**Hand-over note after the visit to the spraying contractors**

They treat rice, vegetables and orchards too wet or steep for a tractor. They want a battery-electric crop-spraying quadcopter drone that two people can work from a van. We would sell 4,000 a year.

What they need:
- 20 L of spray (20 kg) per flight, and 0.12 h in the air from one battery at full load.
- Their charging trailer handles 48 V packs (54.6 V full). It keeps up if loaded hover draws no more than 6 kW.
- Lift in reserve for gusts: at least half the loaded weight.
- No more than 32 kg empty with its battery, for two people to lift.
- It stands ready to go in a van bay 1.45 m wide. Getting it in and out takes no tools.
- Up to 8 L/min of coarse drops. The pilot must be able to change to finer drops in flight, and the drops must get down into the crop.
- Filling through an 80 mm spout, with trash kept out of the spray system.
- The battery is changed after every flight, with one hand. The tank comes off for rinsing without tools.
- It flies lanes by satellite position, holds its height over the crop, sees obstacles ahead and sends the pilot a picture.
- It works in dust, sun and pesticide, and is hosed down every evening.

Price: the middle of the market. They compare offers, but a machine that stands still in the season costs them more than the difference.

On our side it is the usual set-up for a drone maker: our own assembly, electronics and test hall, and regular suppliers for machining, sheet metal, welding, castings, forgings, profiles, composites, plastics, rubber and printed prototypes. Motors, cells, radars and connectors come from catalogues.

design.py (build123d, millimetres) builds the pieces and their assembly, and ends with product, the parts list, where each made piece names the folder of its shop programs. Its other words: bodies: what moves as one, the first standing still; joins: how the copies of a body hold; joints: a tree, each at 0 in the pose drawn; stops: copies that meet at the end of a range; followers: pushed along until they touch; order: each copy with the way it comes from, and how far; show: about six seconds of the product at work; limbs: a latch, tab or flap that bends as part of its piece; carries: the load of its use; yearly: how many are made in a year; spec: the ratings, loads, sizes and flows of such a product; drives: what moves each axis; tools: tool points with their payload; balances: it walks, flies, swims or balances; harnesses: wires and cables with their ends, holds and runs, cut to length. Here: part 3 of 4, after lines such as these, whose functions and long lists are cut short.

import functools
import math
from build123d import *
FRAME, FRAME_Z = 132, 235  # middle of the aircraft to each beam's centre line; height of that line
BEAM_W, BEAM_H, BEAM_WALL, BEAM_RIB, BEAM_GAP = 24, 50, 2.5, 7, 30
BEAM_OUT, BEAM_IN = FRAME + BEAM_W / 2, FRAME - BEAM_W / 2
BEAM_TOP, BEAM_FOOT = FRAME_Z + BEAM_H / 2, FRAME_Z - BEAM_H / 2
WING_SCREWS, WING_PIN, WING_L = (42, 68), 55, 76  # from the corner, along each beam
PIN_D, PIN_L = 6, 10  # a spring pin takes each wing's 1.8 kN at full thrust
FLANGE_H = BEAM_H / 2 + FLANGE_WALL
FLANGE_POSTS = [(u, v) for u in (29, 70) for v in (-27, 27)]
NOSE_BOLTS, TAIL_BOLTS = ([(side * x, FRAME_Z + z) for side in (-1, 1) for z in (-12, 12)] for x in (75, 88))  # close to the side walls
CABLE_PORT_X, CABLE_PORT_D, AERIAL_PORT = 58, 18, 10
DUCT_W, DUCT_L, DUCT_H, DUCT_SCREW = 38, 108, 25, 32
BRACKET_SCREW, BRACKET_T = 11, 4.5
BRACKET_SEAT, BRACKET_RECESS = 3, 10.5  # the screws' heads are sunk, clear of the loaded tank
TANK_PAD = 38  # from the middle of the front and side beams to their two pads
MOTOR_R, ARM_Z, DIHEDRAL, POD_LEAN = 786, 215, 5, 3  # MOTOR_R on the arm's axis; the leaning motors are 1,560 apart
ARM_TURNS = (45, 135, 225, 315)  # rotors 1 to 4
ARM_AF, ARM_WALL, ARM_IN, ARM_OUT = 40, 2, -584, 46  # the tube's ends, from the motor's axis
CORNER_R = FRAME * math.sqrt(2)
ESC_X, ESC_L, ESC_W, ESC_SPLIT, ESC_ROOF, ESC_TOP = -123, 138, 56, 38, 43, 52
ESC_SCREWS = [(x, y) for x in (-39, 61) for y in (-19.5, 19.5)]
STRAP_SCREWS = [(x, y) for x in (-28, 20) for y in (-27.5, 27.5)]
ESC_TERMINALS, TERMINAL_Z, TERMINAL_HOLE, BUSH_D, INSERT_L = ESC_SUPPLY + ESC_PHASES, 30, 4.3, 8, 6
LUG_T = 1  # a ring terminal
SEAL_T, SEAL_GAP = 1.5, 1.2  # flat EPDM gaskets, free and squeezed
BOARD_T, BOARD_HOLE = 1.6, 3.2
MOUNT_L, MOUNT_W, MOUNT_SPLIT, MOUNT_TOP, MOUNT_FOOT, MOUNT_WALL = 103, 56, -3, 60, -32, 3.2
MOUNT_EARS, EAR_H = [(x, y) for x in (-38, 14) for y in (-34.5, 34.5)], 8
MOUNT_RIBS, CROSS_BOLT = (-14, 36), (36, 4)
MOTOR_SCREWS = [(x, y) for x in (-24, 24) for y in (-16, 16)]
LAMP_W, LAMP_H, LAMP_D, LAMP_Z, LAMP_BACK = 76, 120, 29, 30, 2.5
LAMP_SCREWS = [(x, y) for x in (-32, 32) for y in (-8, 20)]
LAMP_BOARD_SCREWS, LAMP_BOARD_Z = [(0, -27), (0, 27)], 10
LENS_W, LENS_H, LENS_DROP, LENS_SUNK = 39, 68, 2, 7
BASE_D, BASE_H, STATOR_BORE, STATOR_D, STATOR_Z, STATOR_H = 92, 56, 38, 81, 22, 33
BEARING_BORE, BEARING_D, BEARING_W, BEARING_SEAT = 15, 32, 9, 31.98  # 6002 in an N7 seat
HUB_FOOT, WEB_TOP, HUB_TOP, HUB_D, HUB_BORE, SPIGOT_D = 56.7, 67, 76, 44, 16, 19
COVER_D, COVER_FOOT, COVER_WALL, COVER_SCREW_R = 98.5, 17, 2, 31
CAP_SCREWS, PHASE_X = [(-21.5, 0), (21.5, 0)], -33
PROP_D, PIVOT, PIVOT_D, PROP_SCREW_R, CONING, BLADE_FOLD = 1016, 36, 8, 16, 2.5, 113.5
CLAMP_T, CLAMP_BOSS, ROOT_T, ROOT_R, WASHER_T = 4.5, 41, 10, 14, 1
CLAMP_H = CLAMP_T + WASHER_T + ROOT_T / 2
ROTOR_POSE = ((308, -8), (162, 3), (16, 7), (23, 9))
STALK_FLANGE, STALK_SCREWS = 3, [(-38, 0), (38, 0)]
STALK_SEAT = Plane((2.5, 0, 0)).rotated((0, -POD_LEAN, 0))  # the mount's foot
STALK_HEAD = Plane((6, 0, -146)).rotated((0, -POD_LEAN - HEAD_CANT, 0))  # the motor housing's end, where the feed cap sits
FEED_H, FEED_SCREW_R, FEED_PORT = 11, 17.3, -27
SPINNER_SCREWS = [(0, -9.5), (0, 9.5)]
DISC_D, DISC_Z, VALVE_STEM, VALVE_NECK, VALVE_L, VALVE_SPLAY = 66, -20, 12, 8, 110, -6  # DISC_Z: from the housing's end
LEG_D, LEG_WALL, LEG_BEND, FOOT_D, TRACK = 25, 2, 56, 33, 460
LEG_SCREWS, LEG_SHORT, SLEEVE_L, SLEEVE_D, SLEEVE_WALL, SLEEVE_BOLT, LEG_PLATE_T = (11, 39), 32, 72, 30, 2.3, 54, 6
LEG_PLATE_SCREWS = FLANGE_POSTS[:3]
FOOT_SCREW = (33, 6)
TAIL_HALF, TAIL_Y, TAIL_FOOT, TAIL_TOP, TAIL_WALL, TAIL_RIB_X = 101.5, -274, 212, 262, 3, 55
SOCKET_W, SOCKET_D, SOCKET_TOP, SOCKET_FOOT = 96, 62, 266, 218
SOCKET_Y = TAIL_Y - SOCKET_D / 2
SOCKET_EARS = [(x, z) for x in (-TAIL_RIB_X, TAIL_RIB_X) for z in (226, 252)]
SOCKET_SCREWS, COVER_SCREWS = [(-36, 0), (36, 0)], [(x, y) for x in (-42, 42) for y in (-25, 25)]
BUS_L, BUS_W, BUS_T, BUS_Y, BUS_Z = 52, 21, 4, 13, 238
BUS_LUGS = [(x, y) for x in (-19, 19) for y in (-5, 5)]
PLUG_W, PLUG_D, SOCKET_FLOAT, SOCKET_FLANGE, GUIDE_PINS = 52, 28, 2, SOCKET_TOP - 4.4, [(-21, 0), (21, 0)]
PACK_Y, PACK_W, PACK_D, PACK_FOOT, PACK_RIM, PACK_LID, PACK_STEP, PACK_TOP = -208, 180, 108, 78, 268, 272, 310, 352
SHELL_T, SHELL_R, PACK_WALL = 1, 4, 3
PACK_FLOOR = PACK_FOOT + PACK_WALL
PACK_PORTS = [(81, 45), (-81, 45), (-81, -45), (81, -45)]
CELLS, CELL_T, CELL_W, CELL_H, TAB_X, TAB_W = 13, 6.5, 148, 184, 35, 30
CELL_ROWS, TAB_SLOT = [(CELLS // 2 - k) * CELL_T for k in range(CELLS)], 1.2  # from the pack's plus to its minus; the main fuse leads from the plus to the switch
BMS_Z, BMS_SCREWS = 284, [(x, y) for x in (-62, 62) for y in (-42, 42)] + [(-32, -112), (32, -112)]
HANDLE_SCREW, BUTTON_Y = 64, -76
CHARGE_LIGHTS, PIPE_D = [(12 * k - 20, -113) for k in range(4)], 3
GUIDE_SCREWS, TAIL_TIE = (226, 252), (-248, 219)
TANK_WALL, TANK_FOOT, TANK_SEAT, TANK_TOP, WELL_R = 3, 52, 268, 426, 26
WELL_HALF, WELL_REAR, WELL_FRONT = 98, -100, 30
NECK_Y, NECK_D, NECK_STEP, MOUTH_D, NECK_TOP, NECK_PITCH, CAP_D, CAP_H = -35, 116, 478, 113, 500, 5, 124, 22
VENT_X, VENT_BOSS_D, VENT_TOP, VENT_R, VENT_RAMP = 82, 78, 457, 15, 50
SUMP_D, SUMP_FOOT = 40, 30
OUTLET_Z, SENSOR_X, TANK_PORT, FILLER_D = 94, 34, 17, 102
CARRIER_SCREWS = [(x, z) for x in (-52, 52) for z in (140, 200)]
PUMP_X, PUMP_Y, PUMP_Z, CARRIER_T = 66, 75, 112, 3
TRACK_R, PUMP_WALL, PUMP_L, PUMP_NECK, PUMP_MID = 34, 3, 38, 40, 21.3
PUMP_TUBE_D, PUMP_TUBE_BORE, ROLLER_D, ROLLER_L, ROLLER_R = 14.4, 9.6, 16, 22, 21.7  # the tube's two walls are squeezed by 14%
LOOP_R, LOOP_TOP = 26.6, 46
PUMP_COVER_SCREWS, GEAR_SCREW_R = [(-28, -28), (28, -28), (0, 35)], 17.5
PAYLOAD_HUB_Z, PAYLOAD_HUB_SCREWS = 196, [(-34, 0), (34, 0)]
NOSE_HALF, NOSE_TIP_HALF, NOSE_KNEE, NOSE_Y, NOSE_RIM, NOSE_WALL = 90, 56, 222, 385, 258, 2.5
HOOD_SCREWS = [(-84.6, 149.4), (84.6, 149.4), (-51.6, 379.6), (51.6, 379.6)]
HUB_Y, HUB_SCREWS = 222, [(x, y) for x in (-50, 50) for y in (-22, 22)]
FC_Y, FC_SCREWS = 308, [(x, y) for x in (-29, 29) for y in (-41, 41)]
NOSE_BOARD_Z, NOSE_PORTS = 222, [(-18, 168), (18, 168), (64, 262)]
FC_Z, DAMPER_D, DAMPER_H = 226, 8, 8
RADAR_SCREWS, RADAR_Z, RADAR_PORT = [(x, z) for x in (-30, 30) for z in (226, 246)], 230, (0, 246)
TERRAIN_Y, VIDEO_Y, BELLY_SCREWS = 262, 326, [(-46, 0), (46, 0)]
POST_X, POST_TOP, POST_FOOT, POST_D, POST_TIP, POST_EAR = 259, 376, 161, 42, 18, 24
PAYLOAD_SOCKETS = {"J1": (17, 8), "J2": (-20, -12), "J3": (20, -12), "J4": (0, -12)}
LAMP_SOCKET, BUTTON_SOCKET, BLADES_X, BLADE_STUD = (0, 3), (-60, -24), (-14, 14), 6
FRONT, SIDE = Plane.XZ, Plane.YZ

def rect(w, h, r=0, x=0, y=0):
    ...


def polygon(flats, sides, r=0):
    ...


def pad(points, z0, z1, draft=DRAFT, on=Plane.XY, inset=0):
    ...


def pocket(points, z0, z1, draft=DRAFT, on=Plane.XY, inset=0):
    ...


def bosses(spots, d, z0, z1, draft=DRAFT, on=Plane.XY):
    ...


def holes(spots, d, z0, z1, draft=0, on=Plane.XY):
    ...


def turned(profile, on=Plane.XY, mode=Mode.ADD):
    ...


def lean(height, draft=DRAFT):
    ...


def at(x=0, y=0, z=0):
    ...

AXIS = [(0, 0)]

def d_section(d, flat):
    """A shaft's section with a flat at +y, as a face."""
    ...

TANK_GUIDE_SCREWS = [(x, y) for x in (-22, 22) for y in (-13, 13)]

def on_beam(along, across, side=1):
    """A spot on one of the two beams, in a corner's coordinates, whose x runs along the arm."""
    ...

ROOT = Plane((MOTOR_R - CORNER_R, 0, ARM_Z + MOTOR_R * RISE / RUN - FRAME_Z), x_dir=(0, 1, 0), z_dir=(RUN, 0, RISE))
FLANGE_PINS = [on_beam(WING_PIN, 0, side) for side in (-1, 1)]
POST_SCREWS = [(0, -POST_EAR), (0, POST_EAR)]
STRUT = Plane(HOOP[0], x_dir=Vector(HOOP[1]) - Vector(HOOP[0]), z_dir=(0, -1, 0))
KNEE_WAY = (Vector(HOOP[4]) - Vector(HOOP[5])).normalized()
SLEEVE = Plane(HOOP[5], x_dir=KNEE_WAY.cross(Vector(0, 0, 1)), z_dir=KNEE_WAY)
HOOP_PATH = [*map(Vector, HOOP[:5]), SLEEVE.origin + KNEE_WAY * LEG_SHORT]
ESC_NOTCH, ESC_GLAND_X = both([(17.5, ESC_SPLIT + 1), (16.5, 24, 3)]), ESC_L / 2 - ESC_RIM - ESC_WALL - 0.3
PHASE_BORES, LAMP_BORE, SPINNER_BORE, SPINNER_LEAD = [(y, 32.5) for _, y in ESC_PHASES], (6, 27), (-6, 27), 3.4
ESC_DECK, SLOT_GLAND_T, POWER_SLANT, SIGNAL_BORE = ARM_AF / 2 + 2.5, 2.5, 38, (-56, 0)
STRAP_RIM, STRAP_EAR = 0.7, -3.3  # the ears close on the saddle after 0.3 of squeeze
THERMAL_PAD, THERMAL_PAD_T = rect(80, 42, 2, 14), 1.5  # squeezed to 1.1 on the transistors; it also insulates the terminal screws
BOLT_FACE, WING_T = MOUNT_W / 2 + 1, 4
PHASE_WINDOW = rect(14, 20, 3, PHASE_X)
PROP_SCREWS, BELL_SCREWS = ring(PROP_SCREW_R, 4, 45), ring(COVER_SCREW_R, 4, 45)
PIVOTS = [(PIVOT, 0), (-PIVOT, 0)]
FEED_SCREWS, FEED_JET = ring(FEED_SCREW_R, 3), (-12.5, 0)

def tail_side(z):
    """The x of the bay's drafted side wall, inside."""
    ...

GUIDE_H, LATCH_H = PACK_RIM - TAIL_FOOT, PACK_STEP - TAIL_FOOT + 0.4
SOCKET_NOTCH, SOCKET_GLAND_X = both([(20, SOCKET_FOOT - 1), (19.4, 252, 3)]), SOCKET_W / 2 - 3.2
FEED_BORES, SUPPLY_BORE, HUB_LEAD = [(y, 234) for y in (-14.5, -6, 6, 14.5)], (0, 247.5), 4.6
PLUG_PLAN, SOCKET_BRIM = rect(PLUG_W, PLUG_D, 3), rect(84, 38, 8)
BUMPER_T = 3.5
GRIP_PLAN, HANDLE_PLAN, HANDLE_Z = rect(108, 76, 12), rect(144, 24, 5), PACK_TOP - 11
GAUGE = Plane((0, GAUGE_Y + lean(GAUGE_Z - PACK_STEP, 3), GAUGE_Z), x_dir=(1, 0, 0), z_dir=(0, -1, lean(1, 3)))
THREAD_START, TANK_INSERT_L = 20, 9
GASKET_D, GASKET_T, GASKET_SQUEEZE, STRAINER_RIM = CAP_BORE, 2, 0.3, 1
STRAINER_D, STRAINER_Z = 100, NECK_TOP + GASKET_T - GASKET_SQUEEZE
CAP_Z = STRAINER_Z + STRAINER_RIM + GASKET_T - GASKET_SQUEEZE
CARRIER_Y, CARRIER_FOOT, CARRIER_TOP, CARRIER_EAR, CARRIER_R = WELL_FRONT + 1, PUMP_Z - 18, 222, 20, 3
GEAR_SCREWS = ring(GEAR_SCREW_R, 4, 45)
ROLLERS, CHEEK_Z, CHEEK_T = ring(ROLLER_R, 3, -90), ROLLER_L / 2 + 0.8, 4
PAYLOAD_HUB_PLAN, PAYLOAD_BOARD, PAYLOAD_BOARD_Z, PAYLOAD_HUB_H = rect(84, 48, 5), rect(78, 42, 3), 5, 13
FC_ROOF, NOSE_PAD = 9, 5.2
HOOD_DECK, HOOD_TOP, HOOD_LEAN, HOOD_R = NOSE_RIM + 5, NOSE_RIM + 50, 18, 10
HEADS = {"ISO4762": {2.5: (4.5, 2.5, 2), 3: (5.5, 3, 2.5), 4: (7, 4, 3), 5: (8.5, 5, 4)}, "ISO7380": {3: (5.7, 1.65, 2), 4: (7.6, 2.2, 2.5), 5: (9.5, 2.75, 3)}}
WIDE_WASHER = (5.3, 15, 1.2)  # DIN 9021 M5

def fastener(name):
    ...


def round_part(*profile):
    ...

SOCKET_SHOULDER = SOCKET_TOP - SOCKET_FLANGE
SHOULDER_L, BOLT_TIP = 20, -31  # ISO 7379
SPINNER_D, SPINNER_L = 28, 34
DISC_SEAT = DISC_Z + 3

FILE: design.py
def make_atomizer_motor():
    with BuildPart() as piece:
        turned([(2.55, -1.5), (4, -1.5), (4, 0), (SPINNER_D / 2, 0), (SPINNER_D / 2, SPINNER_L, 2), (0, SPINNER_L), (0, 28), (2.55, 28)])
        holes(SPINNER_SCREWS, 3, 0, 6)
    return piece.part


def make_atomizer_shaft():
    with BuildPart() as piece:
        extrude(d_section(5, 2).moved(Pos(0, 0, DISC_SEAT)), 9, dir=(0, 0, 1))
        bosses(AXIS, 5, DISC_SEAT + 9, 27.9, 0)
        holes(AXIS, 3, DISC_SEAT, DISC_SEAT + 7)
    return piece.part


GEAR_D, GEAR_L = 42, 61


def make_pump_motor():
    with BuildPart() as piece:
        turned([(4.05, 4), (8, 4), (8, 0), (GEAR_D / 2, 0), (GEAR_D / 2, -26), (GEAR_D / 2 - 0.5, -26.5), (GEAR_D / 2, -27), (GEAR_D / 2, -GEAR_L, 2),
                (0, -GEAR_L), (0, -20), (4.05, -20)])
        holes(GEAR_SCREWS, 3, 0, -7)
    return piece.part


def make_pump_shaft():
    foot = CARRIER_T + PUMP_MID - CHEEK_Z - CHEEK_T
    with BuildPart() as piece:
        extrude(d_section(8, 3).moved(Pos(0, 0, foot)), 2 * (CHEEK_Z + CHEEK_T), dir=(0, 0, 1))
        bosses(AXIS, 8, -19.9, foot, 0)
    return piece.part


def make_pump_tube():
    # Drawn round where the rollers flatten it
    with BuildPart() as piece:
        with BuildLine():
            Line((LOOP_R, LOOP_TOP), (LOOP_R, 0))
            ThreePointArc((LOOP_R, 0), (0, -LOOP_R), (-LOOP_R, 0))
            Line((-LOOP_R, 0), (-LOOP_R, LOOP_TOP))
        with BuildSketch(Plane((LOOP_R, LOOP_TOP, 0), z_dir=(0, -1, 0))):
            Circle(PUMP_TUBE_D / 2)
            Circle(PUMP_TUBE_BORE / 2, mode=Mode.SUBTRACT)
        sweep()
    return piece.part


ELBOW_H, ELBOW_REACH = 9, 15


def hose_elbow(stem, stem_length, high, reach, splay=0):
    """A stem toward -z and an 8 mm push-in port toward +x."""
    port = Plane((0, 0, high), x_dir=(0, 1, 0), z_dir=(1, 0, lean(1, splay)))
    with BuildPart() as piece:
        turned([(0, -stem_length), (stem / 2 - 0.5, -stem_length), (stem / 2, 1 - stem_length), (stem / 2, 0), (5.5, 0), (5.5, high), (0, high)])
        turned([(0, -7), (6.5, -7, 3), (6.5, reach - 3), (5, reach - 3), (5, reach - 1.5), (7, reach - 1.5), (7, reach), (0, reach)], port)
        holes(AXIS, stem - 2, -stem_length, high)
        holes(AXIS, 8, -4.5, reach, on=port)
    return piece.part


def make_phase_grommet():
    with BuildPart() as piece:
        pad(PHASE_WINDOW, 3, 0, 3)
        pad(PHASE_WINDOW, 3, 4, 0, inset=-0.7)
        pocket(PHASE_WINDOW, 4, 0, 0, inset=0.8)
    return piece.part


def make_light_pipe():
    r, tip = PIPE_D / 2, BMS_Z + BOARD_T + 1.6 - PACK_STEP
    return round_part((0, tip), (r - 0.1, tip), (r - 0.1, -4), (r + 0.08, -3), (r + 0.08, 0), (r + 0.5, 0), (r + 0.3, 0.8), (0, 0.8))


def make_leg_plug():
    r = LEG_D / 2 - LEG_WALL + 0.1
    return round_part((0, -7), (r - 0.8, -7), (r, -6), (r, 0), (LEG_D / 2 - 0.3, 0), (LEG_D / 2 - 0.3, 2.5, 2), (0, 2.5))


PORT_STEM_R, PORT_SQUEEZE, PORT_LIP, PORT_L = 6.5, 0.4, 1.5, 9
PORT_TIP = -PORT_LIP - PORT_L - 4
PORT_BARB = [(6, PORT_TIP), (PORT_STEM_R + 0.6, -PORT_LIP - PORT_L), (PORT_STEM_R, -PORT_LIP - PORT_L), (PORT_STEM_R, 0)]


def make_filler_strainer():
    """Hangs in the neck by its rim, between two gaskets."""
    r = STRAINER_D / 2  # the mesh is drawn closed
    return round_part((0, -70), (42, -70), (r - 1.5, -8), (r, -7), (r, 0), (MOUTH_D / 2, 0), (MOUTH_D / 2, STRAINER_RIM),
                      (r - 1, STRAINER_RIM), (r - 2, -8), (41.6, -69.5), (0, -69.5))


def make_port_grommet():
    """A top hat for walls of 2 to 6: the stem squeezes it into the drilled hole by a sixth, and swells it behind the wall."""
    a, b = PORT_STEM_R - PORT_SQUEEZE, TANK_PORT / 2
    return round_part((a, -PORT_L), (b - 0.3, -PORT_L), (b + 0.7, 2 - PORT_L), (b + 0.1, -2), (b + 0.1, 0), (b + 2, 0), (b + 2, PORT_LIP), (a, PORT_LIP))


def make_breather_valve():
    return round_part((4, PORT_TIP), *PORT_BARB, (18.5, 0), (17.5, 7.5, 4), (0, 7.5), (0, 5), (4, 5))


def make_level_sensor():
    return round_part((0, PORT_TIP), *PORT_BARB, (9, 0), (9, 14, 2), (0, 14))


def make_tank_outlet():
    """A barbed stem into the tank, and two 8 mm push-in ports toward +y."""
    with BuildPart() as piece:
        turned([(0, PORT_TIP - 12), (4.7, PORT_TIP - 12, 0.5), (4.7, PORT_TIP), *PORT_BARB, (9.5, 0), (9.5, 3), (0, 3)])
        pad(rect(32, 16, 4), 3, 20, 0)
        bosses([(-8, 12), (8, 12)], 13, 0, -16, 0, FRONT)
        holes(AXIS, 7.6, PORT_TIP - 12, 12)
        holes([(0, 12)], 7, -8, 8, on=SIDE)
        holes([(-8, 12), (8, 12)], 8, 4, -16, on=FRONT)
    return piece.part


def make_pick_up_tube():
    """A soft hose that goes in and comes out through the port, on the outlet's stem; its weighted strainer sinks into the sump. The origin is over the sump."""
    stem, foot = WELL_FRONT + PORT_LIP + PORT_TIP - NECK_Y, SUMP_FOOT + TANK_WALL + 4 - OUTLET_Z
    with BuildPart() as piece:
        with BuildLine():
            FilletPolyline((0, 0, foot), (0, 0, 0), (0, stem, 0), radius=36)
        with BuildSketch(at(z=foot)):
            Circle(6)
            Circle(4.5, mode=Mode.SUBTRACT)
        sweep()
    return piece.part

def make_cell():
    with BuildPart() as piece:
        pad(rect(CELL_W, CELL_T, 1.5), PACK_FLOOR, PACK_FLOOR + CELL_H, 0)
        for x in (-TAB_X, TAB_X):
            pad(rect(TAB_W, 0.6, 0, x), PACK_FLOOR + CELL_H, BMS_Z + BOARD_T + 2.5, 0)
            pad(rect(TAB_W, TAB_SLOT - 0.1, 0, x), BMS_Z, BMS_Z + BOARD_T + 2.5, 0)  # hemmed and tinned
    return piece.part


def make_main_fuse():
    """Stands on the board between the two columns of tabs; its copper feet are soldered down."""
    with BuildPart() as piece:
        pad(rect(22, 42, 3), 2, 20, 0)
        for y in (-27, 27):
            pad(rect(18, 18, 1, 0, y), 0, 3, 0)
    return piece.part


def make_battery_plug():
    with BuildPart() as piece:
        pad(PLUG_PLAN, SOCKET_TOP + 0.5, BMS_Z, 0)
        for x in BLADES_X:
            pocket(rect(3, 18, 0, x), SOCKET_TOP, SOCKET_TOP + 14, 0)
            pocket(rect(5, 20, 0, x), SOCKET_TOP + 0.5, SOCKET_TOP + 2.5, 30)
        for x, y in GUIDE_PINS:
            turned([(0, 0), (4.5, 0), (2.6, 2), (2.6, 16.5), (0, 16.5)], at(x, y, SOCKET_TOP), Mode.SUBTRACT)
    return piece.part


def make_battery_socket():
    """Floats on two shoulder screws; its pins find the plug from 3 mm off, before the blades meet."""
    with BuildPart() as piece:
        pad(PLUG_PLAN, BUS_Z + BUS_T + 2, SOCKET_TOP, 0)
        pad(SOCKET_BRIM, SOCKET_FLANGE - 7, SOCKET_FLANGE, 0)
        bosses([(0, -BUS_Y), (0, BUS_Y)], 11, BUS_Z + BUS_T, SOCKET_FLANGE, 0)
        pad(rect(BUS_L, 2 * BUS_Y - BUS_W - 0.4, 1), BUS_Z - 7, BUS_Z + BUS_T + 2, 0)  # parts the bus bars and keeps them from turning
        for x in BLADES_X:
            pad(rect(3, 17, 0, x), SOCKET_TOP, SOCKET_TOP + 11, 0)
        for x, y in GUIDE_PINS:
            turned([(0, 0), (2.5, 0), (2.5, 13), (0.8, 16), (0, 16)], at(x, y, SOCKET_TOP))
        holes(SOCKET_SCREWS, 3, SOCKET_FLANGE - 7, SOCKET_FLANGE)
        holes([(0, -BUS_Y), (0, BUS_Y)], 5, BUS_Z, BUS_Z + BUS_T + 10)
    return piece.part


ANTENNA_STUD = -5


def make_antenna():
    """The lead leaves the stud's end beside the whip, so that bracket and nut pass over both."""
    return round_part((0, -88), (2.2, -88, 1), (2.2, ANTENNA_STUD), (5, ANTENNA_STUD, 0.4), (5, BRACKET_T), (14, BRACKET_T), (14, 56, 4), (0, 56))


def make_antenna_nut():
    with BuildPart() as piece:
        pad(polygon(14, 6), 0, -3, 0)
        holes(AXIS, 10, 0, -3)
    return piece.part


def make_sensor_module():
    """z points forward."""
    with BuildPart() as piece:
        pad([(-34, 0, 3), (34, 0, 3), (34, 62, 28), (-34, 62, 28)], -64, 64, 0, SIDE)
        chamfer(piece.faces().filter_by(Axis.X).edges(), 2)
        pad(rect(26, 44, 5, 47), 30, 65, 0)
        holes([(47, -10), (47, 10)], 15, 65, 62, 30)
        pocket(rect(1.5, 80, 0, 31), 58, 70, 0)
        holes([(x, z - RADAR_Z) for x, z in RADAR_SCREWS], 4, 0, 12)
    return piece.part


def belly_unit(w, d, h):
    with BuildPart() as piece:
        pad(rect(w, d, 8), 0, -h, 8)
        pad(rect(104, 12, 5), 0, -8, 0)
        holes(BELLY_SCREWS, 4, 0, -8)
    return piece.part


# ---------------------------------------------------------------- where each copy stands

FLIP = Rot(180, 0, 0)


def facing(spot, way, x_dir=None):
    return Plane(spot, x_dir=x_dir, z_dir=way).location


def over(frames, spots=AXIS, z=0, turn=Rot(0, 0, 0)):
    return [frame * Pos(x, y, z) * turn for frame in frames for x, y in spots]


HERE = [Pos(0, 0, 0)]
CORNERS = [Rot(0, 0, turn) * Pos(CORNER_R, 0, FRAME_Z) for turn in ARM_TURNS]
PODS = [corner * Pos(ROOT.origin) * Rot(0, -POD_LEAN, 0) for corner in CORNERS]
TUBES = [pod * Rot(0, POD_LEAN - DIHEDRAL, 0) for pod in PODS]
ESCS = over(TUBES, [(ESC_X, 0)])
LAMPS = [pod * Pos(MOUNT_L / 2, 0, LAMP_Z) * SIDE.location for pod in PODS]
MOTORS = over(PODS, z=MOUNT_TOP)
ROTORS = [motor * Rot(0, 0, turn) for motor, (turn, _) in zip(MOTORS, ROTOR_POSE)]
BLADE_LAGS = [way * lag for _, lag in ROTOR_POSE for way in (-1, 1)]
BLADE_ROOTS = [ROTORS[k // 2] * Rot(0, 0, 180 * k) * Pos(PIVOT, 0, HUB_TOP + CLAMP_H) * Rot(0, 0, lag) for k, lag in enumerate(BLADE_LAGS)]
STALK_SEATS = over(PODS[2:], z=MOUNT_FOOT)
STALKS = [seat * STALK_SEAT.location.inverse() for seat in STALK_SEATS]
FEEDS = [stalk * STALK_HEAD.location for stalk in STALKS]
SIDES = [Rot(0, 0, 0), Rot(0, 0, 180)]  # right, left
POSTS = over(SIDES, [(POST_X, 0)], BEAM_TOP)
DUCTS = over(SIDES, [(FRAME, 0)], BEAM_FOOT)
TANK_GUIDES = [facing((side * BEAM_IN, NECK_Y, FRAME_Z), (-side, 0, 0), (0, -side, 0)) for side in (1, -1)]
PACK_GUIDES = [facing((side * tail_side(TAIL_FOOT), PACK_Y, TAIL_FOOT), (-side, 0, -lean(1)), (0, -side, 0)) for side in (1, -1)]
PUMPS = [facing((side * PUMP_X, PUMP_Y, PUMP_Z), (side, 0, 0), (0, side, 0)) for side in (1, -1)]
PUMP_MIDS = over(PUMPS, z=PUMP_MID)
PACK, SOCKET = [Pos(0, PACK_Y, 0)], [Pos(0, SOCKET_Y, 0)]
BUS_BARS = over(SOCKET, [(0, BUS_Y), (0, -BUS_Y)], BUS_Z)  # plus, minus
HUB, FC, TERRAIN, VIDEO = [Pos(0, HUB_Y, NOSE_BOARD_Z)], [Pos(0, FC_Y, FC_Z)], [Pos(0, TERRAIN_Y, BEAM_FOOT)], [Pos(0, VIDEO_Y, BEAM_FOOT)]
ESC_GLANDS, SLOT_GLANDS = over(ESCS, [(ESC_GLAND_X, 0)], turn=SIDE.location), over(ESCS, z=ESC_DECK)
SOCKET_GLANDS = [SOCKET[0] * side * Pos(SOCKET_GLAND_X, 0, 0) * SIDE.location for side in SIDES]


def ahead(x, y, z):
    return facing((x, y, z), (0, 1, 0), (-1, 0, 0))


def handed(v, side):
    return Vector(side * v.X, v.Y, v.Z)


def foot_places(side, k):
    before, corner, after = (handed(p, side) for p in HOOP_PATH[k - 1:k + 2])
    a, b = (before - corner).normalized(), (after - corner).normalized()
    centre = facing(corner + (a + b) * LEG_BEND, a.cross(b), -a - b)
    return [centre, centre * FLIP]


TANK_PORTS = [ahead(0, WELL_FRONT, OUTLET_Z), ahead(SENSOR_X, WELL_FRONT, OUTLET_Z), Pos(VENT_X, NECK_Y, VENT_TOP)]
PAYLOAD_HUB = [ahead(0, CARRIER_Y + CARRIER_T, PAYLOAD_HUB_Z)]
STRUTS = [facing(handed(STRUT.origin, side), STRUT.z_dir, handed(STRUT.x_dir, side)) for side in (1, -1)]
SLEEVES = [facing(handed(SLEEVE.origin, side), handed(KNEE_WAY, side), handed(SLEEVE.x_dir, side) * side) for side in (1, -1)]
LEG_PLATES = [CORNERS[0] * Pos(0, 0, -FLANGE_H - LEG_PLATE_T), CORNERS[1] * Pos(0, 0, -FLANGE_H) * FLIP]
FEET = [place for side in (1, -1) for k in (2, 3) for place in foot_places(side, k)]
END_WASHERS = [facing((x, end * BEAM_IN, z), (0, -end, 0)) for end, bolts in ((1, NOSE_BOLTS), (-1, TAIL_BOLTS)) for x, z in bolts]


def nose_wall(z):
    """The drafted wall's thickness under a screw's head."""
    return NOSE_WALL + lean(NOSE_RIM - z + 4, 1.5)


PLACES = {
    "Front crossbeam": over(SIDES[:1], [(0, FRAME)], FRAME_Z),
    "Rear crossbeam": over(SIDES[1:], [(0, FRAME)], FRAME_Z),
    "Side beam": over(SIDES, [(FRAME, 0)], FRAME_Z, Rot(0, 0, -90)),
    "Lower flange": CORNERS,
    "Upper flange": CORNERS,
    "Beam screw": [p for z, turn in ((-FLANGE_H, FLIP), (FLANGE_H, HERE[0])) for p in over(CORNERS, [on_beam(s, 0, side) for s in WING_SCREWS for side in (-1, 1)], z, turn)],
    "Root screw": over(CORNERS, FLANGE_POSTS, FLANGE_H),
    "Wing pin": over(CORNERS, FLANGE_PINS, PIN_L - FLANGE_H, FLIP) + over(CORNERS, FLANGE_PINS, FLANGE_H - PIN_L),
    "Aerial grommet": [side * Pos(BEAM_OUT - BEAM_WALL, 0, FRAME_Z) * SIDE.location for side in SIDES],
    "Crossbeam grommet": [ahead(x, BEAM_OUT - BEAM_WALL, FRAME_Z) for x in (CABLE_PORT_X, -CABLE_PORT_X)],
    "Cable duct": DUCTS,
    "Duct screw": over(DUCTS, [(0, -DUCT_SCREW), (0, DUCT_SCREW)], -DUCT_H, FLIP),
    "Tank guide": TANK_GUIDES,
    "Tank guide screw": over(TANK_GUIDES, TANK_GUIDE_SCREWS, 2.5),
    "Tank pad": over(HERE, [spot for s in (-TANK_PAD, TANK_PAD) for spot in ((FRAME, s), (-FRAME, s), (s, FRAME))], BEAM_TOP, FLIP),
    "Antenna bracket": POSTS,
    "Bracket screw": over(POSTS, [(FRAME - POST_X, -BRACKET_SCREW), (FRAME - POST_X, BRACKET_SCREW)], BRACKET_SEAT),
    "Antenna": POSTS,
    "Antenna nut": POSTS,
    "Upper radome": over(POSTS, z=BRACKET_T),
    "Lower radome": POSTS,
    "Radome screw": over(POSTS, POST_SCREWS, -2.5, FLIP),
    "Right hoop": HERE,
    "Left hoop": HERE,
    "Leg plate": LEG_PLATES,
    "Leg sleeve": SLEEVES,
    "Leg plate screw": over(LEG_PLATES[:1], LEG_PLATE_SCREWS, 0, FLIP) + over(LEG_PLATES[1:], LEG_PLATE_SCREWS, LEG_PLATE_T),
    "Sleeve bolt": [s * facing((side * SLEEVE_D / 2, 0, SLEEVE_BOLT), (side, 0, 0)) for s, side in zip(SLEEVES, (1, -1))],
    "Sleeve nut": [s * facing((side * SLEEVE_D / 2, 0, SLEEVE_BOLT), (side, 0, 0)) for s, side in zip(SLEEVES, (-1, 1))],
    "Leg plug": [strut * Rot(0, -90, 0) for strut in STRUTS],
    "Leg cap": STRUTS,
    "Leg screw": over(STRUTS, [(s, 0) for s in LEG_SCREWS], LEG_D / 2 + 4),
    "Foot half": FEET,
    "Foot screw": over(FEET, [(FOOT_SCREW[0], -FOOT_SCREW[1])], 3),
    "Arm tube": TUBES,
    "Arm grommet": [tube * Pos(ARM_IN, 0, 0) * SIDE.location for tube in TUBES],
    "ESC saddle": ESCS,
    "ESC strap": ESCS,
    "Strap screw": over(ESCS, STRAP_SCREWS, STRAP_EAR, FLIP),
    "Terminal insert": over(ESCS, ESC_TERMINALS, TERMINAL_Z),
    "ESC gland": ESC_GLANDS,
    "Slot gland": SLOT_GLANDS,
    "ESC blanking plug": over(ESC_GLANDS[:2], [SPINNER_BORE]),
    "ESC board": over(ESCS, z=ESC_SPLIT),
    "Terminal bush": over(ESCS, ESC_TERMINALS, TERMINAL_Z + LUG_T),
    "Terminal screw": over(ESCS, ESC_TERMINALS, ESC_SPLIT + BOARD_T),
    "ESC gasket": over(ESCS, z=ESC_SPLIT),
    "Thermal pad": over(ESCS, z=ESC_ROOF - THERMAL_PAD_T),
    "ESC case": ESCS,
    "ESC screw": over(ESCS, ESC_SCREWS, ESC_ROOF + 2.5),
    "Motor mount": PODS,
    "Mount clamp": PODS,
    "Mount screw": over(PODS, MOUNT_EARS, MOUNT_SPLIT - 0.6 - EAR_H, FLIP),
    "Mount nut": over(PODS, MOUNT_EARS, MOUNT_SPLIT + EAR_H),
    "Cross bolt": over([pod * FRONT.location for pod in PODS], [CROSS_BOLT], BOLT_FACE),
    "Cross nut": over([pod * FRONT.location for pod in PODS], [CROSS_BOLT], -BOLT_FACE, FLIP),
    "Lamp back": LAMPS,
    "Lamp gland": LAMPS,
    "Lamp board": over(LAMPS, z=LAMP_BOARD_Z),
    "Lamp board screw": over(LAMPS, LAMP_BOARD_SCREWS, LAMP_BOARD_Z + BOARD_T),
    "Lamp housing": over(LAMPS, z=LAMP_BACK),
    "Lamp lens": over(LAMPS, z=LAMP_BACK + LAMP_D - LENS_SUNK - 2),
    "Lamp screw": over(LAMPS, LAMP_SCREWS[0::2], lean(LAMP_Z + LAMP_SCREWS[0][1] - MOUNT_SPLIT - 2) - WING_T, FLIP)
    + over(LAMPS, LAMP_SCREWS[1::2], lean(LAMP_Z + LAMP_SCREWS[1][1] - MOUNT_SPLIT - 2) - WING_T, FLIP),
    "Motor base": MOTORS,
    "Motor washer": over(MOTORS, MOTOR_SCREWS, -MOUNT_WALL, FLIP),
    "Motor screw": over(MOTORS, MOTOR_SCREWS, -MOUNT_WALL - WIDE_WASHER[2], FLIP),
    "Phase grommet": MOTORS,
    "Stator": MOTORS,
    "Bearing outer ring": over(MOTORS) + over(MOTORS, z=BASE_H - BEARING_W),
    "Bearing inner ring": over(MOTORS) + over(MOTORS, z=BASE_H - BEARING_W),
    "Wave washer": over(ROTORS, z=BASE_H),
    "Circlip": over(ROTORS, z=-1),
    "Bearing cover": MOTORS,
    "Bearing cover screw": over(MOTORS, CAP_SCREWS, -2, FLIP),
    "Motor shaft": ROTORS,
    "Motor bell": ROTORS,
    "Magnet ring": ROTORS,
    "Motor cover": ROTORS,
    "Motor cover screw": over(ROTORS, BELL_SCREWS, WEB_TOP + COVER_WALL),
    "Propeller clamp": over(ROTORS, z=HUB_TOP) + over(ROTORS, z=HUB_TOP + 2 * CLAMP_H, turn=FLIP),
    "Propeller screw": over(ROTORS, PROP_SCREWS, HUB_TOP + 2 * CLAMP_H),
    "Blade CW": BLADE_ROOTS[0:2] + BLADE_ROOTS[4:6],
    "Blade CCW": BLADE_ROOTS[2:4] + BLADE_ROOTS[6:8],
    "Blade washer": over(BLADE_ROOTS, z=-ROOT_T / 2 - WASHER_T) + over(BLADE_ROOTS, z=ROOT_T / 2),
    "Blade bolt": over(ROTORS, PIVOTS, HUB_TOP, FLIP),
    "Blade nut": over(ROTORS, PIVOTS, HUB_TOP + 2 * CLAMP_H),
    "Atomizer stalk": STALKS,
    "Atomizer housing": FEEDS,
    "Stalk screw": over(STALK_SEATS, STALK_SCREWS, -STALK_FLANGE, FLIP),
    "Feed cap": FEEDS,
    "Feed cap screw": over(FEEDS, FEED_SCREWS, -FEED_H, FLIP),
    "Atomizer motor": FEEDS,
    "Atomizer shaft": FEEDS,
    "Atomizer motor screw": over(FEEDS, SPINNER_SCREWS, -2.5, FLIP),
    "Atomizer disc": over(FEEDS, z=DISC_Z),
    "Disc screw": over(FEEDS, z=DISC_Z, turn=FLIP),
    "Anti-drip valve": [feed * facing((FEED_PORT, 0, -FEED_H / 2), (-1, 0, 0), (0, 0, 1)) for feed in FEEDS],
    "Tail frame": HERE,
    "End washer": END_WASHERS,
    "Tail screw": over(END_WASHERS[4:], z=WIDE_WASHER[2]),
    "Nose nut": [ahead(x, BEAM_OUT + NOSE_PAD - lean(z - 4 - BEAM_FOOT, 0.6), z) * Rot(0, 0, 30) for x, z in NOSE_BOLTS],
    "Nose bolt": over(END_WASHERS[:4], z=WIDE_WASHER[2]),
    "Battery guide": PACK_GUIDES,
    "Battery guide screw": over(PACK_GUIDES, [(0, z - TAIL_FOOT) for z in GUIDE_SCREWS], -TAIL_WALL, FLIP),
    "Socket housing": SOCKET,
    "Socket housing screw": [facing((x, TAIL_Y - 4 + lean(z - 3 - SOCKET_FOOT), z), (0, -1, 0)) for x, z in SOCKET_EARS],
    "Battery socket": SOCKET,
    "Socket screw": over(SOCKET, SOCKET_SCREWS, SOCKET_TOP),
    "Socket seal": over(SOCKET, z=SOCKET_FLANGE),
    "Socket gland": SOCKET_GLANDS,
    "Socket blanking plug": over(SOCKET_GLANDS[1:], [SUPPLY_BORE]),
    "Socket gasket": over(SOCKET, z=SOCKET_FOOT - SEAL_GAP),
    "Bus bar": BUS_BARS,
    "Bus screw": over(BUS_BARS, turn=FLIP),
    "Lug screw": over(BUS_BARS, BUS_LUGS, -LUG_T, FLIP),
    "Socket cover": over(SOCKET, z=SOCKET_FOOT - SEAL_GAP),
    "Socket cover screw": over(SOCKET, COVER_SCREWS, SOCKET_FOOT - SEAL_GAP - 2.5, FLIP),
    "Battery core": PACK,
    "Battery base": PACK,
    "Battery shell": [PACK[0] * side for side in SIDES],
    "Battery bumper": [PACK[0] * Pos(x, y, PACK_FOOT) * Rot(0, 0, 90 * k) for k, (x, y) in enumerate(PACK_PORTS)],
    "Bumper screw": over(PACK, PACK_PORTS, PACK_FOOT - BUMPER_T, FLIP),
    "Cell": over(PACK, [(0, y) for y in CELL_ROWS]),
    "Cell pad": [PACK[0] * side * Pos(0, 0.45 - CELLS * CELL_T / 2, PACK_FLOOR + CELL_H / 2) * FRONT.location for side in SIDES],
    "Edge pad": [PACK[0] * side * Pos(CELL_W / 2 - 0.35, 0, PACK_FLOOR + CELL_H / 2) * SIDE.location for side in SIDES],
    "Battery lid": PACK,
    "Switch pad": over(PACK, z=BMS_Z - THERMAL_PAD_T + 0.3),
    "Head seal": over(PACK, z=PACK_LID + PACK_WALL),
    "BMS board": over(PACK, z=BMS_Z),
    "BMS screw": over(PACK, BMS_SCREWS, BMS_Z + BOARD_T),
    "Main fuse": over(PACK, z=BMS_Z + BOARD_T),
    "Battery plug": SOCKET,
    "Battery head": PACK,
    "Head screw": over(PACK, PACK_PORTS, PACK_STEP),
    "Battery handle": over(PACK, z=HANDLE_Z),
    "Handle screw": over(PACK, [(-HANDLE_SCREW, 0), (HANDLE_SCREW, 0)], HANDLE_Z + 3),
    "Gauge lens": [PACK[0] * GAUGE.location],
    "Light pipe": over(PACK, CHARGE_LIGHTS, PACK_STEP),
    "Battery button": over(PACK, [(0, BUTTON_Y)], PACK_TOP),
    "Tank": HERE,
    "Tank cap": [Pos(0, NECK_Y, CAP_Z)],
    "Cap gasket": [Pos(0, NECK_Y, CAP_Z - GASKET_T)],
    "Filler strainer": [Pos(0, NECK_Y, STRAINER_Z)],
    "Neck gasket": [Pos(0, NECK_Y, STRAINER_Z - GASKET_T)],
    "Port grommet": TANK_PORTS,
    "Breather valve": over(TANK_PORTS[2:], z=PORT_LIP),
    "Tank outlet": over(TANK_PORTS[:1], z=PORT_LIP),
    "Pick-up tube": [Pos(0, NECK_Y, OUTLET_Z)],
    "Level sensor": over(TANK_PORTS[1:2], z=PORT_LIP),
    "Tank nut": [ahead(x, WELL_FRONT, z) for x, z in CARRIER_SCREWS],
    "Pump carrier": HERE,
    "Carrier screw": [ahead(x, CARRIER_Y + CARRIER_T, z) for x, z in CARRIER_SCREWS],
    "Pump motor": over(PUMPS, z=-CARRIER_T),
    "Pump shaft": over(PUMPS, z=-CARRIER_T),
    "Pump housing": PUMPS,
    "Pump motor screw": over(PUMPS, GEAR_SCREWS, PUMP_WALL),
    "Pump rotor half": over(PUMP_MIDS, turn=Rot(0, 180, 0)) + PUMP_MIDS,
    "Roller axle": over(PUMP_MIDS, ROLLERS),
    "Roller": over(PUMP_MIDS, ROLLERS, -ROLLER_L / 2),
    "Pump tube": PUMP_MIDS,
    "Pump elbow": [facing((side * (PUMP_X + PUMP_MID), PUMP_Y + end * LOOP_R, PUMP_Z + LOOP_TOP), (0, 0, 1), (side * end, -0.6 * (end > 0), 0))
                   for side in (1, -1) for end in (-1, 1)],
    "Pump cover": over(PUMPS, z=PUMP_L),
    "Pump cover screw": over(PUMPS, PUMP_COVER_SCREWS, PUMP_L + 2.5),
    "Payload hub tray": PAYLOAD_HUB,
    "Payload board": over(PAYLOAD_HUB, z=PAYLOAD_BOARD_Z),
    "Payload socket": over(PAYLOAD_HUB, [PAYLOAD_SOCKETS["J1"]]),
    "Pump socket": over(PAYLOAD_HUB, [PAYLOAD_SOCKETS["J2"], PAYLOAD_SOCKETS["J3"]]),
    "Level socket": over(PAYLOAD_HUB, [PAYLOAD_SOCKETS["J4"]]),
    "Payload hub gasket": over(PAYLOAD_HUB, z=PAYLOAD_BOARD_Z),
    "Payload hub lid": PAYLOAD_HUB,
    "Payload hub screw": over(PAYLOAD_HUB, PAYLOAD_HUB_SCREWS, PAYLOAD_HUB_H),
    "Nose frame": HERE,
    "Hood gasket": over(HERE, z=NOSE_RIM),
    "Nose hood": HERE,
    "Hood screw": over(HERE, HOOD_SCREWS, HOOD_DECK),
    "Nose grommet": over(HERE, NOSE_PORTS, BEAM_FOOT),
    "Hub board": HUB,
    "Hub screw": over(HUB, HUB_SCREWS, BOARD_T),
    "Damper insert": over(FC, FC_SCREWS, -DAMPER_H),
    "Damper": over(FC, FC_SCREWS, -DAMPER_H),
    "Flight board": FC,
    "Flight controller case": FC,
    "Flight controller screw": over(FC, FC_SCREWS, FC_ROOF),
    "Sensor module": [ahead(0, NOSE_Y, RADAR_Z)],
    "Sensor screw": [facing((x, NOSE_Y - nose_wall(z), z), (0, -1, 0)) for x, z in RADAR_SCREWS],
    "Terrain radar": TERRAIN,
    "Terrain screw": over(TERRAIN, BELLY_SCREWS, NOSE_WALL),
    "Video link": VIDEO,
    "Video link screw": over(VIDEO, BELLY_SCREWS, NOSE_WALL),
}

FASTENERS = {
    "Beam screw": "ISO7380 M5x10", "Root screw": "ISO7380 M5x40", "Duct screw": "ISO7380 M4x30", "Tank guide screw": "ISO4762 M2.5x5",
    "Terminal screw": "ISO7380 M4x16", "Bracket screw": "ISO7380 M5x10", "Radome screw": "TAPPING 2.9x13", "Leg plate screw": "ISO7380 M5x16",
    "Sleeve bolt": "ISO7380 M5x40", "Sleeve nut": "ISO10511 M5", "Leg screw": "ISO7380 M5x40", "Foot screw": "TAPPING 3.5x13",
    "Strap screw": "TAPPING 3.5x16", "ESC screw": "TAPPING 2.9x16", "Mount screw": "ISO4762 M4x25", "Mount nut": "ISO10511 M4",
    "Cross bolt": "ISO4762 M5x65", "Cross nut": "ISO10511 M5", "Lamp board screw": "TAPPING 2.9x9.5", "Lamp screw": "TAPPING 2.9x16",
    "Motor screw": "ISO4762 M5x14", "Bearing cover screw": "ISO7380 M3x8", "Motor cover screw": "ISO7380 M3x8", "Propeller screw": "ISO4762 M4x30",
    "Blade nut": "ISO10511 M6", "Stalk screw": "TAPPING 4.2x13", "Feed cap screw": "TAPPING 2.2x19", "Atomizer motor screw": "ISO7380 M3x6",
    "Disc screw": "ISO7380 M3x8", "Tail screw": "ISO7380 M5x14", "Nose bolt": "ISO7380 M5x40", "Nose nut": "ISO10511 M5", "Battery guide screw": "TAPPING 2.9x9.5",
    "Socket housing screw": "ISO7380 M4x12", "Bus screw": "ISO7380 M5x12", "Lug screw": "ISO7380 M4x6",
    "Socket cover screw": "TAPPING 2.9x13", "Bumper screw": "ISO7380 M4x16", "BMS screw": "ISO7380 M3x8", "Head screw": "ISO4762 M4x50",
    "Handle screw": "TAPPING 4.2x13", "Carrier screw": "ISO7380 M5x10", "Pump motor screw": "ISO7380 M3x12", "Pump cover screw": "TAPPING 2.9x9.5",
    "Payload hub screw": "ISO7380 M3x16", "Hood screw": "TAPPING 2.9x16", "Hub screw": "TAPPING 2.9x9.5", "Flight controller screw": "ISO7380 M3x12",
    "Sensor screw": "ISO4762 M4x14", "Terrain screw": "ISO7380 M4x10", "Video link screw": "ISO7380 M4x10",
}


def copies(name, piece=None):
    piece = piece or fastener(FASTENERS[name])
    return [place * piece for place in PLACES[name]]


# ---------------------------------------------------------------- pieces

AL, CAST, NYLON = "aluminium 6061-T6", "aluminium A380", "PA6-GF30"
ANODISED, POWDER, BOARD = "#1d1f24 anodised aluminium", "#1d1f24 paint", "green plastic"
BLACK, GREY, RED = "#1f2126 plastic", "#5c5e66 plastic", "#c4232d plastic"
AXLE_L = 2 * (CHEEK_Z + CHEEK_T)

MADE = {
    "Front crossbeam": (AL, ANODISED),
    "Rear crossbeam": (AL, ANODISED),
    "Side beam": (AL, ANODISED),
    "Lower flange": (CAST, POWDER),
    "Upper flange": (CAST, POWDER),
    "Cable duct": (NYLON, BLACK),
    "Tank guide": ("acetal (POM)", BLACK),
    "Antenna bracket": (NYLON, BLACK),
    "Upper radome": ("ASA", BLACK),
    "Lower radome": ("ASA", BLACK),
    "Right hoop": (AL, POWDER),
    "Left hoop": (AL, POWDER),
    "Leg plate": (AL, POWDER),
    "Leg sleeve": (AL, POWDER),
    "Leg cap": (NYLON, BLACK),
    "Foot half": (NYLON, BLACK),
    "Arm tube": (AL, ANODISED),
    "Arm grommet": ("rubber EPDM", "black rubber"),
    "ESC saddle": (NYLON, BLACK),
    "ESC strap": (NYLON, BLACK),
    "ESC board": ("FR4", BOARD),
    "Thermal pad": ("silicone", "grey rubber"),
    "ESC case": (CAST, POWDER),
    "Motor mount": (NYLON, BLACK),
    "Mount clamp": (NYLON, BLACK),
    "Lamp back": ("PC-ABS", BLACK),
    "Lamp board": ("FR4", BOARD),
    "Lamp housing": ("PC-ABS", RED),
    "Lamp lens": ("PC", "#7dfa9e plastic"),
    "Motor base": (CAST, POWDER),
    "Bearing cover": (NYLON, BLACK),
    "Motor shaft": ("stainless steel 420", "stainless steel"),
    "Motor bell": (CAST, POWDER),
    "Motor cover": ("PC-ABS", RED),
    "Propeller clamp": (AL, ANODISED),
    "Blade CW": (NYLON, BLACK),
    "Blade CCW": (NYLON, BLACK),
    "Atomizer stalk": (NYLON, BLACK),
    "Atomizer housing": (NYLON, GREY),
    "Feed cap": (CAST, "#5c5e66 paint"),
    "Atomizer disc": ("acetal (POM)", GREY),
    "Tail frame": (CAST, POWDER),
    "Battery guide": ("acetal (POM)", BLACK),
    "Socket housing": (NYLON + " V0", BLACK),
    "Bus bar": ("copper", "copper"),
    "Socket cover": (NYLON + " V0", BLACK),
    "Battery core": ("aluminium 6063-T6", ANODISED),
    "Battery base": ("PC-ABS V0", GREY),
    "Battery shell": ("aluminium 5052-H32", "#8f99a6 paint"),
    "Battery bumper": ("PA6", BLACK),
    "Cell pad": ("foam", "black foam"),
    "Edge pad": ("foam", "black foam"),
    "Battery lid": (CAST, POWDER),
    "BMS board": ("FR4", BOARD),
    "Battery head": ("PC-ABS V0", BLACK),
    "Battery handle": (NYLON, BLACK),
    "Gauge lens": ("PC", "#e6e0e2 plastic"),
    "Tank": ("HDPE", "#f1ecdc plastic"),
    "Tank cap": ("PP", GREY),
    "Cap gasket": ("rubber FKM", "black rubber"),
    "Neck gasket": ("rubber FKM", "black rubber"),
    "Pump carrier": ("aluminium 5052-H32", ANODISED),
    "Pump housing": (NYLON, BLACK),
    "Pump rotor half": ("acetal (POM)", "white plastic"),
    "Pump cover": (NYLON, BLACK),
    "Payload hub tray": ("PC-ABS", BLACK),
    "Payload board": ("FR4", BOARD),
    "Payload hub lid": ("PC-ABS", BLACK),
    "Nose frame": (NYLON, RED),
    "Nose hood": ("ASA", RED),
    "Hub board": ("FR4", BOARD),
    "Flight board": ("FR4", BOARD),
    "Flight controller case": (CAST, "aluminium"),
    "ESC gland": ("rubber EPDM", "black rubber"),
    "Slot gland": ("rubber EPDM", "black rubber"),
    "Lamp gland": ("rubber EPDM", "black rubber"),
    "ESC gasket": ("rubber EPDM", "black rubber"),
    "Socket gland": ("rubber EPDM", "black rubber"),
    "Socket seal": ("foam", "black foam"),
    "Socket gasket": ("rubber EPDM", "black rubber"),
    "Switch pad": ("silicone", "grey rubber"),
    "Head seal": ("rubber EPDM", "black rubber"),
    "Payload hub gasket": ("rubber EPDM", "black rubber"),
    "Hood gasket": ("rubber EPDM", "black rubber"),
}


def tapped(d, pitch, spots, z0, z1, male=False):
    return [{"male": male, "d": d, "pitch": pitch, "from": [x, y, z0], "to": [x, y, z1]} for x, y in spots]


def unit(name, finish, grams, material=None, threads=None, **more):
    return {"bought": name, "finish": finish, "grams": grams, **({"material": material} if material else {}), **({"threads": threads} if threads else {}), **more}


MOTOR = "frameless outer-rotor brushless motor, stator 81 x 33, 24N28P, 85 rpm/V, 48 V 1500 W"
SPINNER = "sealed brushless motor 28 x 34 with driver and two ball bearings, 48 V 90 W, 16000 rpm"
GEAR_MOTOR = "brushless gear motor 42 x 61 with Hall sensors and driver, planetary 14:1, 48 V 70 W"
ROLLER = "ball-bearing roller 16 x 22 on a 6 mm axle"
STEEL = "stainless steel"
BOUGHT = {
    "Tank pad": {"bought": "FOOT 20x8"},
    "Antenna": unit("RTK helix antenna with 915 MHz whip and coaxial lead, M10 stud", BLACK, 35, threads=tapped(10, 0.75, AXIS, 2, ANTENNA_STUD, True)),
    "Antenna nut": unit("panel nut M10 x 0.75", STEEL, 2, threads=tapped(10, 0.75, AXIS, 0, -3)),
    "Motor washer": unit("wide washer 5.3 x 15 x 1.2, DIN 9021", STEEL, 1.5),
    "End washer": unit("wide washer 5.3 x 15 x 1.2, DIN 9021", STEEL, 1.5),
    "Leg plug": unit("ribbed tube insert 25 x 2", BLACK, 3, "LDPE"),
    "Phase grommet": unit("oblong lead grommet 14 x 20", "black rubber", 0.3, "silicone"),
    "Stator": unit(MOTOR, "copper", 680),
    "Magnet ring": unit(MOTOR, "blackened steel", 330),
    "Bearing outer ring": {"bought": "BEARING 6002"},
    "Bearing inner ring": {"bought": "BEARING 6002"},
    "Wave washer": unit("wave washer 15.2 x 20, free height 1.6", STEEL, 0.4, "stainless spring steel 301", flexible=True),  # drawn flat

    "Circlip": unit("circlip DIN 471 15 x 1", STEEL, 0.7, "stainless spring steel 301", flexible=True),
    "Blade washer": unit("PTFE thrust washer 8 x 25 x 1", "white plastic", 1, "PTFE"),
    "Blade bolt": unit("shoulder screw 8 x 20, M6, to ISO 7379", STEEL, 15, threads=tapped(6, 1, AXIS, -SHOULDER_L, BOLT_TIP, True)),
    "Atomizer motor": unit(SPINNER, "aluminium", 83, threads=tapped(3, 0.5, SPINNER_SCREWS, 0, 6)),
    "Atomizer shaft": unit(SPINNER, STEEL, 6.5, threads=tapped(3, 0.5, AXIS, DISC_SEAT, DISC_SEAT + 7)),
    "Anti-drip valve": unit("anti-drip check valve, swivel elbow, sealed stainless M6 stem to 8 mm push-in, FKM seat", "#c9cacd plastic", 12, "PP",
                            tapped(6, 1, AXIS, 0, -VALVE_STEM, True)),
    "Battery socket": unit("floating blade battery socket 60 V 150 A (300 A for 30 s) with guide pins, M5 terminals, CAN contacts and a lead fused at 7.5 A", BLACK, 95, "PBT-GF30 V0",
                           tapped(3, 0.5, SOCKET_SCREWS, SOCKET_FLANGE, SOCKET_FLANGE - 7) + tapped(5, 0.8, [(0, -BUS_Y), (0, BUS_Y)], BUS_Z + BUS_T, BUS_Z + BUS_T + 10)),
    "Battery plug": unit("board-mounted blade battery plug 60 V 150 A (300 A for 30 s) with CAN contacts", BLACK, 55, "PBT-GF30 V0"),
    "Main fuse": unit("board-mounted battery fuse 250 A (320 A for 30 s), breaking capacity 10 kA at 60 V DC", "white plastic", 50),
    "Cell": unit("lithium-polymer pouch cell 3.7 V 20 Ah, 6.5 x 148 x 184, with nickel-clad tabs", "aluminium", 400),
    "Light pipe": unit("press-in light pipe 3 x 23", "clear plastic", 0.2, "PC"),
    "Battery button": unit("sealed snap-in push button 12 mm, 24 V 0.1 A, with leads", GREY, 5, "PA6"),
    "Filler strainer": unit("filler strainer basket 100 x 70, 50 mesh", STEEL, 25, "PP"),
    "Port grommet": unit("top-hat tank grommet for a 17 mm hole and a 13 mm stem", "black rubber", 2, "rubber FKM"),
    "Breather valve": unit("tank breather valve with a 13 mm barbed stem", BLACK, 10, "PP"),
    "Tank outlet": unit("tank outlet with a 13 mm barbed stem and two 8 mm push-in ports", BLACK, 18, "PP"),
    "Pick-up tube": unit("suction hose 9 x 12 with weighted strainer", "grey rubber", 14, "silicone"),
    "Level sensor": unit("hydrostatic level sensor 0 to 5 kPa, 5 V, with a 13 mm barbed stem and lead", BLACK, 12, "PP"),
    "Tank nut": unit("spin-weld tank boss with a blind stainless M5 insert", "#f1ecdc plastic", 3, "HDPE", tapped(5, 0.8, AXIS, 1, 1 - TANK_INSERT_L)),
    "Pump motor": unit(GEAR_MOTOR, "blackened steel", 308, threads=tapped(3, 0.5, GEAR_SCREWS, 0, -7)),
    "Pump shaft": unit(GEAR_MOTOR, STEEL, 22),
    "Roller axle": unit(ROLLER, STEEL, 7),
    "Roller": unit(ROLLER, STEEL, 12),
    "Pump tube": unit("peristaltic pump tube 9.6 x 14.4", "#e3d5a8 rubber", 18, "TPE", tube=PUMP_TUBE_D, flexible=True),
    "Pump elbow": unit("elbow, 10 mm barb to 8 mm push-in", BLACK, 6, "PP"),
    "Nose grommet": unit("cable grommet 14 x 4.6", "black rubber", 1, "rubber EPDM"),
    "Sensor module": unit("obstacle radar with pilot camera and lamp, 24 V 12 W", BLACK, 380, threads=tapped(4, 0.7, [(x, z - RADAR_Z) for x, z in RADAR_SCREWS], 0, 12)),
    "Terrain radar": unit("terrain radar, 24 V 2 W", BLACK, 85, threads=tapped(4, 0.7, BELLY_SCREWS, 0, -8)),
    "Video link": unit("sealed Wi-Fi video transmitter with built-in antennas, Ethernet input, 20 Mbit/s, 24 V 4 W", BLACK, 60, threads=tapped(4, 0.7, BELLY_SCREWS, 0, -8)),
    "Wing pin": unit("coiled spring pin 6 x 10, ISO 8750", STEEL, 1.3, "stainless spring steel 301"),
    "Aerial grommet": unit("cable grommet 10 x 4", "black rubber", 0.5, "rubber EPDM"),
    "Crossbeam grommet": unit("cable grommet 18 x 14", "black rubber", 1.5, "rubber EPDM"),
    "Terminal insert": {"bought": f"INSERT M4x{INSERT_L}"},
    "Terminal bush": unit("tinned brass solder spacer 4.3 x 8 x 7, 80 A", "brass", 2, "brass C360"),
    "ESC blanking plug": unit("blanking plug 3.4", BLACK, 0.1, "PA6"),
    "Socket blanking plug": unit("blanking plug 4.6", BLACK, 0.2, "PA6"),
    "Socket screw": unit("flat-head shoulder screw 4 x 4.4, M3, with locking patch", STEEL, 2.5, threads=tapped(3, 0.5, AXIS, -SOCKET_SHOULDER, -SOCKET_SHOULDER - 5, True)),
    "Payload socket": unit("sealed board socket M12, 4 pins, 250 V 4 A", STEEL, 8),
    "Pump socket": unit("sealed board socket M8, 4 pins, 60 V 3 A", STEEL, 4),
    "Level socket": unit("sealed board socket M8, 3 pins, 60 V 3 A", STEEL, 4),
    "Damper insert": {"bought": "INSERT M3x4"},
    "Damper": unit("silicone gel mount 8 x 8 with M3 stud and M3 bush, 0.6 N/mm", "grey rubber", 1.2, "silicone",
                   tapped(3, 0.5, AXIS, 0, -4, True) + tapped(3, 0.5, AXIS, DAMPER_H, DAMPER_H - 4)),
}
LOCKNUTTED = ("Sleeve bolt", "Mount screw", "Cross bolt", "Nose bolt")
PATCHED = [name for name, size in FASTENERS.items() if size.split()[0] in HEADS and name not in LOCKNUTTED]
PIECES = {**{name: {"folder": name.lower().replace(" ", "_"), "material": material, "finish": finish} for name, (material, finish) in MADE.items()},
          **BOUGHT, **{name: {"bought": size + " with locking patch" * (name in PATCHED), "finish": STEEL} for name, size in FASTENERS.items()}}


# ---------------------------------------------------------------- what moves, what is joined, and in which order

def names(piece, which=None):
    return [f"{piece}-{k + 1}" for k in (range(len(PLACES[piece])) if which is None else which)]


def nearest(piece, frames, k):
    """The copies of a piece that belong to the k-th of some like sub-assemblies."""
    return [i for i, place in enumerate(PLACES[piece]) if min(range(len(frames)), key=lambda j: (frames[j].position - place.position).length) == k]


def members(frames, k, *pieces):
    return [name for piece in pieces for name in names(piece, nearest(piece, frames, k))]


def spot(frame, x=0, y=0, z=0):
    return [round(v, 3) for v in (frame * Pos(x, y, z)).position]


def toward(frame, x=0, y=0, z=1):
    return [round(v, 6) for v in ((frame * Pos(x, y, z)).position - frame.position).normalized()]


def hinge(name, on, frame, **more):
    return {"name": name, "type": "hinge", "on": on, "moves": name, "at": spot(frame), "axis": toward(frame), **more}


HANDS = ("right", "left")
BLADE_NAMES = [f"Blade {'CCW' if k // 2 % 2 else 'CW'}-{k // 4 * 2 + k % 2 + 1}" for k in range(8)]
PACK_PIECES = ("Battery core", "Battery base", "Battery shell", "Battery bumper", "Bumper screw", "Cell", "Cell pad", "Edge pad", "Battery lid", "BMS board", "BMS screw",
               "Switch pad", "Head seal", "Battery plug", "Main fuse", "Battery head", "Head screw", "Battery handle", "Handle screw", "Gauge lens", "Light pipe", "Battery button")
BODIES = {
    "frame": ["Front crossbeam-1"],
    **{f"rotor {k + 1}": members(PODS, k, "Motor bell", "Motor shaft", "Magnet ring", "Bearing inner ring", "Wave washer", "Circlip", "Motor cover", "Motor cover screw",
                                 "Propeller clamp", "Propeller screw", "Blade washer", "Blade bolt", "Blade nut") for k in range(4)},
    **{f"blade {k + 1}": [name] for k, name in enumerate(BLADE_NAMES)},
    **{f"{hand} atomizer": members(FEEDS, k, "Atomizer shaft", "Atomizer disc", "Disc screw") for k, hand in enumerate(HANDS[::-1])},
    **{f"{hand} pump": members(PUMPS, k, "Pump shaft", "Pump rotor half", "Roller axle") for k, hand in enumerate(HANDS)},
    **{f"roller {k + 1}": [name] for k, name in enumerate(names("Roller"))},
    "cap": ["Tank cap-1", "Cap gasket-1"],
    "battery": members(PACK, 0, *PACK_PIECES),
}
LATCH_OPEN = 6
JOINTS = [
    *(hinge(f"rotor {k + 1}", "frame", motor) for k, motor in enumerate(MOTORS)),
    *(hinge(f"blade {k + 1}", f"rotor {k // 2 + 1}", BLADE_ROOTS[k], range=[-BLADE_FOLD - lag, BLADE_FOLD - lag], holds_by=[f"Blade washer-{k + 1}", BLADE_NAMES[k]])
      for k, lag in enumerate(BLADE_LAGS)),
    *(hinge(f"{hand} atomizer", "frame", feed) for hand, feed in zip(HANDS[::-1], FEEDS)),
    *(hinge(f"{hand} pump", "frame", pump) for hand, pump in zip(HANDS, PUMPS)),
    *(hinge(f"roller {k + 1}", f"{HANDS[k // 3]} pump", axle) for k, axle in enumerate(PLACES["Roller axle"])),
    {"name": "cap", "type": "screw", "on": "frame", "moves": "cap", "at": [0, NECK_Y, CAP_Z], "axis": [0, 0, 1], "pitch": NECK_PITCH, "range": [0, 900], "comes_out": True},
    {"name": "battery", "type": "slide", "on": "frame", "moves": "battery", "at": [0, PACK_Y, FRAME_Z], "axis": [0, 0, 1], "range": [0, 270], "comes_out": True,
     "holds_by": ["Battery guide-1", "Battery head-1"]},  # one hand lifts it: the two catches let go at about 40 N
]
LIMBS = [{"name": f"{hand} latch", "of": f"Battery guide-{k + 1}", "box": [[-20, GUIDE_H + 2, -1], [20, LATCH_H + 23, 8]], "at": spot(guide, 0, GUIDE_H + 2, 1.2),
          "axis": toward(guide, -1, 0, 0), "range": [0, LATCH_OPEN]} for k, (hand, guide) in enumerate(zip(HANDS, PACK_GUIDES))]


def joined(piece, to, how):
    """Each copy of a piece with the nearest copy of another."""
    return [[name, f"{to}-{k + 1}", how] for k in range(len(PLACES[to])) for name in members(PLACES[to], k, piece)]


JOINS = [join for row in (
    ("Leg sleeve", "Leg plate", "weld"), ("Arm grommet", "Arm tube", "press"), ("Lamp lens", "Lamp housing", "weld"), ("Thermal pad", "ESC case", "glue"),
    ("Stator", "Motor base", "glue"), ("Phase grommet", "Motor base", "glue"), ("Bearing outer ring", "Motor base", "press"), ("Circlip", "Motor shaft", "snap"),
    ("Motor shaft", "Motor bell", "press"), ("Magnet ring", "Motor bell", "press"),  # both with retaining compound too
    ("Bearing inner ring", "Motor shaft", "press"),  # a close push fit, so that the wave washer can preload the pair
    ("Cell", "BMS board", "solder"), ("Terminal bush", "ESC board", "solder"),
    ("Payload socket", "Payload board", "solder"), ("Pump socket", "Payload board", "solder"), ("Level socket", "Payload board", "solder"),
    ("Upper flange", "Arm tube", "clamp"), ("Lower flange", "Arm tube", "clamp"), ("Terminal insert", "ESC saddle", "press"), ("Damper insert", "Nose frame", "press"),
    ("ESC gland", "ESC saddle", "glue"), ("Socket gland", "Socket housing", "glue"), ("ESC blanking plug", "ESC gland", "press"), ("Socket blanking plug", "Socket gland", "press"),
    ("Slot gland", "ESC saddle", "glue"), ("Lamp gland", "Lamp back", "glue"), ("Lamp housing", "Lamp back", "glue"),  # beads of sealant: the aircraft is washed down
    ("Atomizer housing", "Atomizer stalk", "glue"),
    ("ESC gasket", "ESC saddle", "glue"), ("Socket gasket", "Socket cover", "glue"), ("Hood gasket", "Nose frame", "glue"),  # flat gaskets and pads are self-adhesive
    ("Payload hub gasket", "Payload hub tray", "glue"), ("Socket seal", "Battery socket", "glue"), ("Head seal", "Battery lid", "glue"),
    ("Battery plug", "BMS board", "solder"), ("Main fuse", "BMS board", "solder"), ("Cell pad", "Battery core", "glue"), ("Edge pad", "Battery core", "glue"),
    ("Battery base", "Battery core", "glue"), ("Battery lid", "Battery core", "glue"), ("Battery plug", "Battery lid", "glue"),  # these beads keep water from the cells
    ("Gauge lens", "Battery head", "glue"), ("Battery button", "Battery head", "snap"), ("Light pipe", "Battery head", "press"),
    ("Cap gasket", "Tank cap", "press"), ("Filler strainer", "Neck gasket", "press"), ("Neck gasket", "Tank", "rests"), ("Port grommet", "Tank", "press"),
    ("Pick-up tube", "Tank outlet", "press"), ("Tank nut", "Tank", "weld"), ("Tank guide", "Tank", "snap"),
    ("Pump rotor half", "Pump shaft", "press"),  # a push fit: the flat drives it, and the cover keeps it on
    ("Pump tube", "Pump housing", "clamp"),
    ("Pump elbow", "Pump tube", "press"),  # its barb is not drawn
) for join in joined(*row)]
JOINS += [[f"{fitting}-1", f"Port grommet-{k + 1}", "snap"] for k, fitting in enumerate(("Tank outlet", "Level sensor", "Breather valve"))]
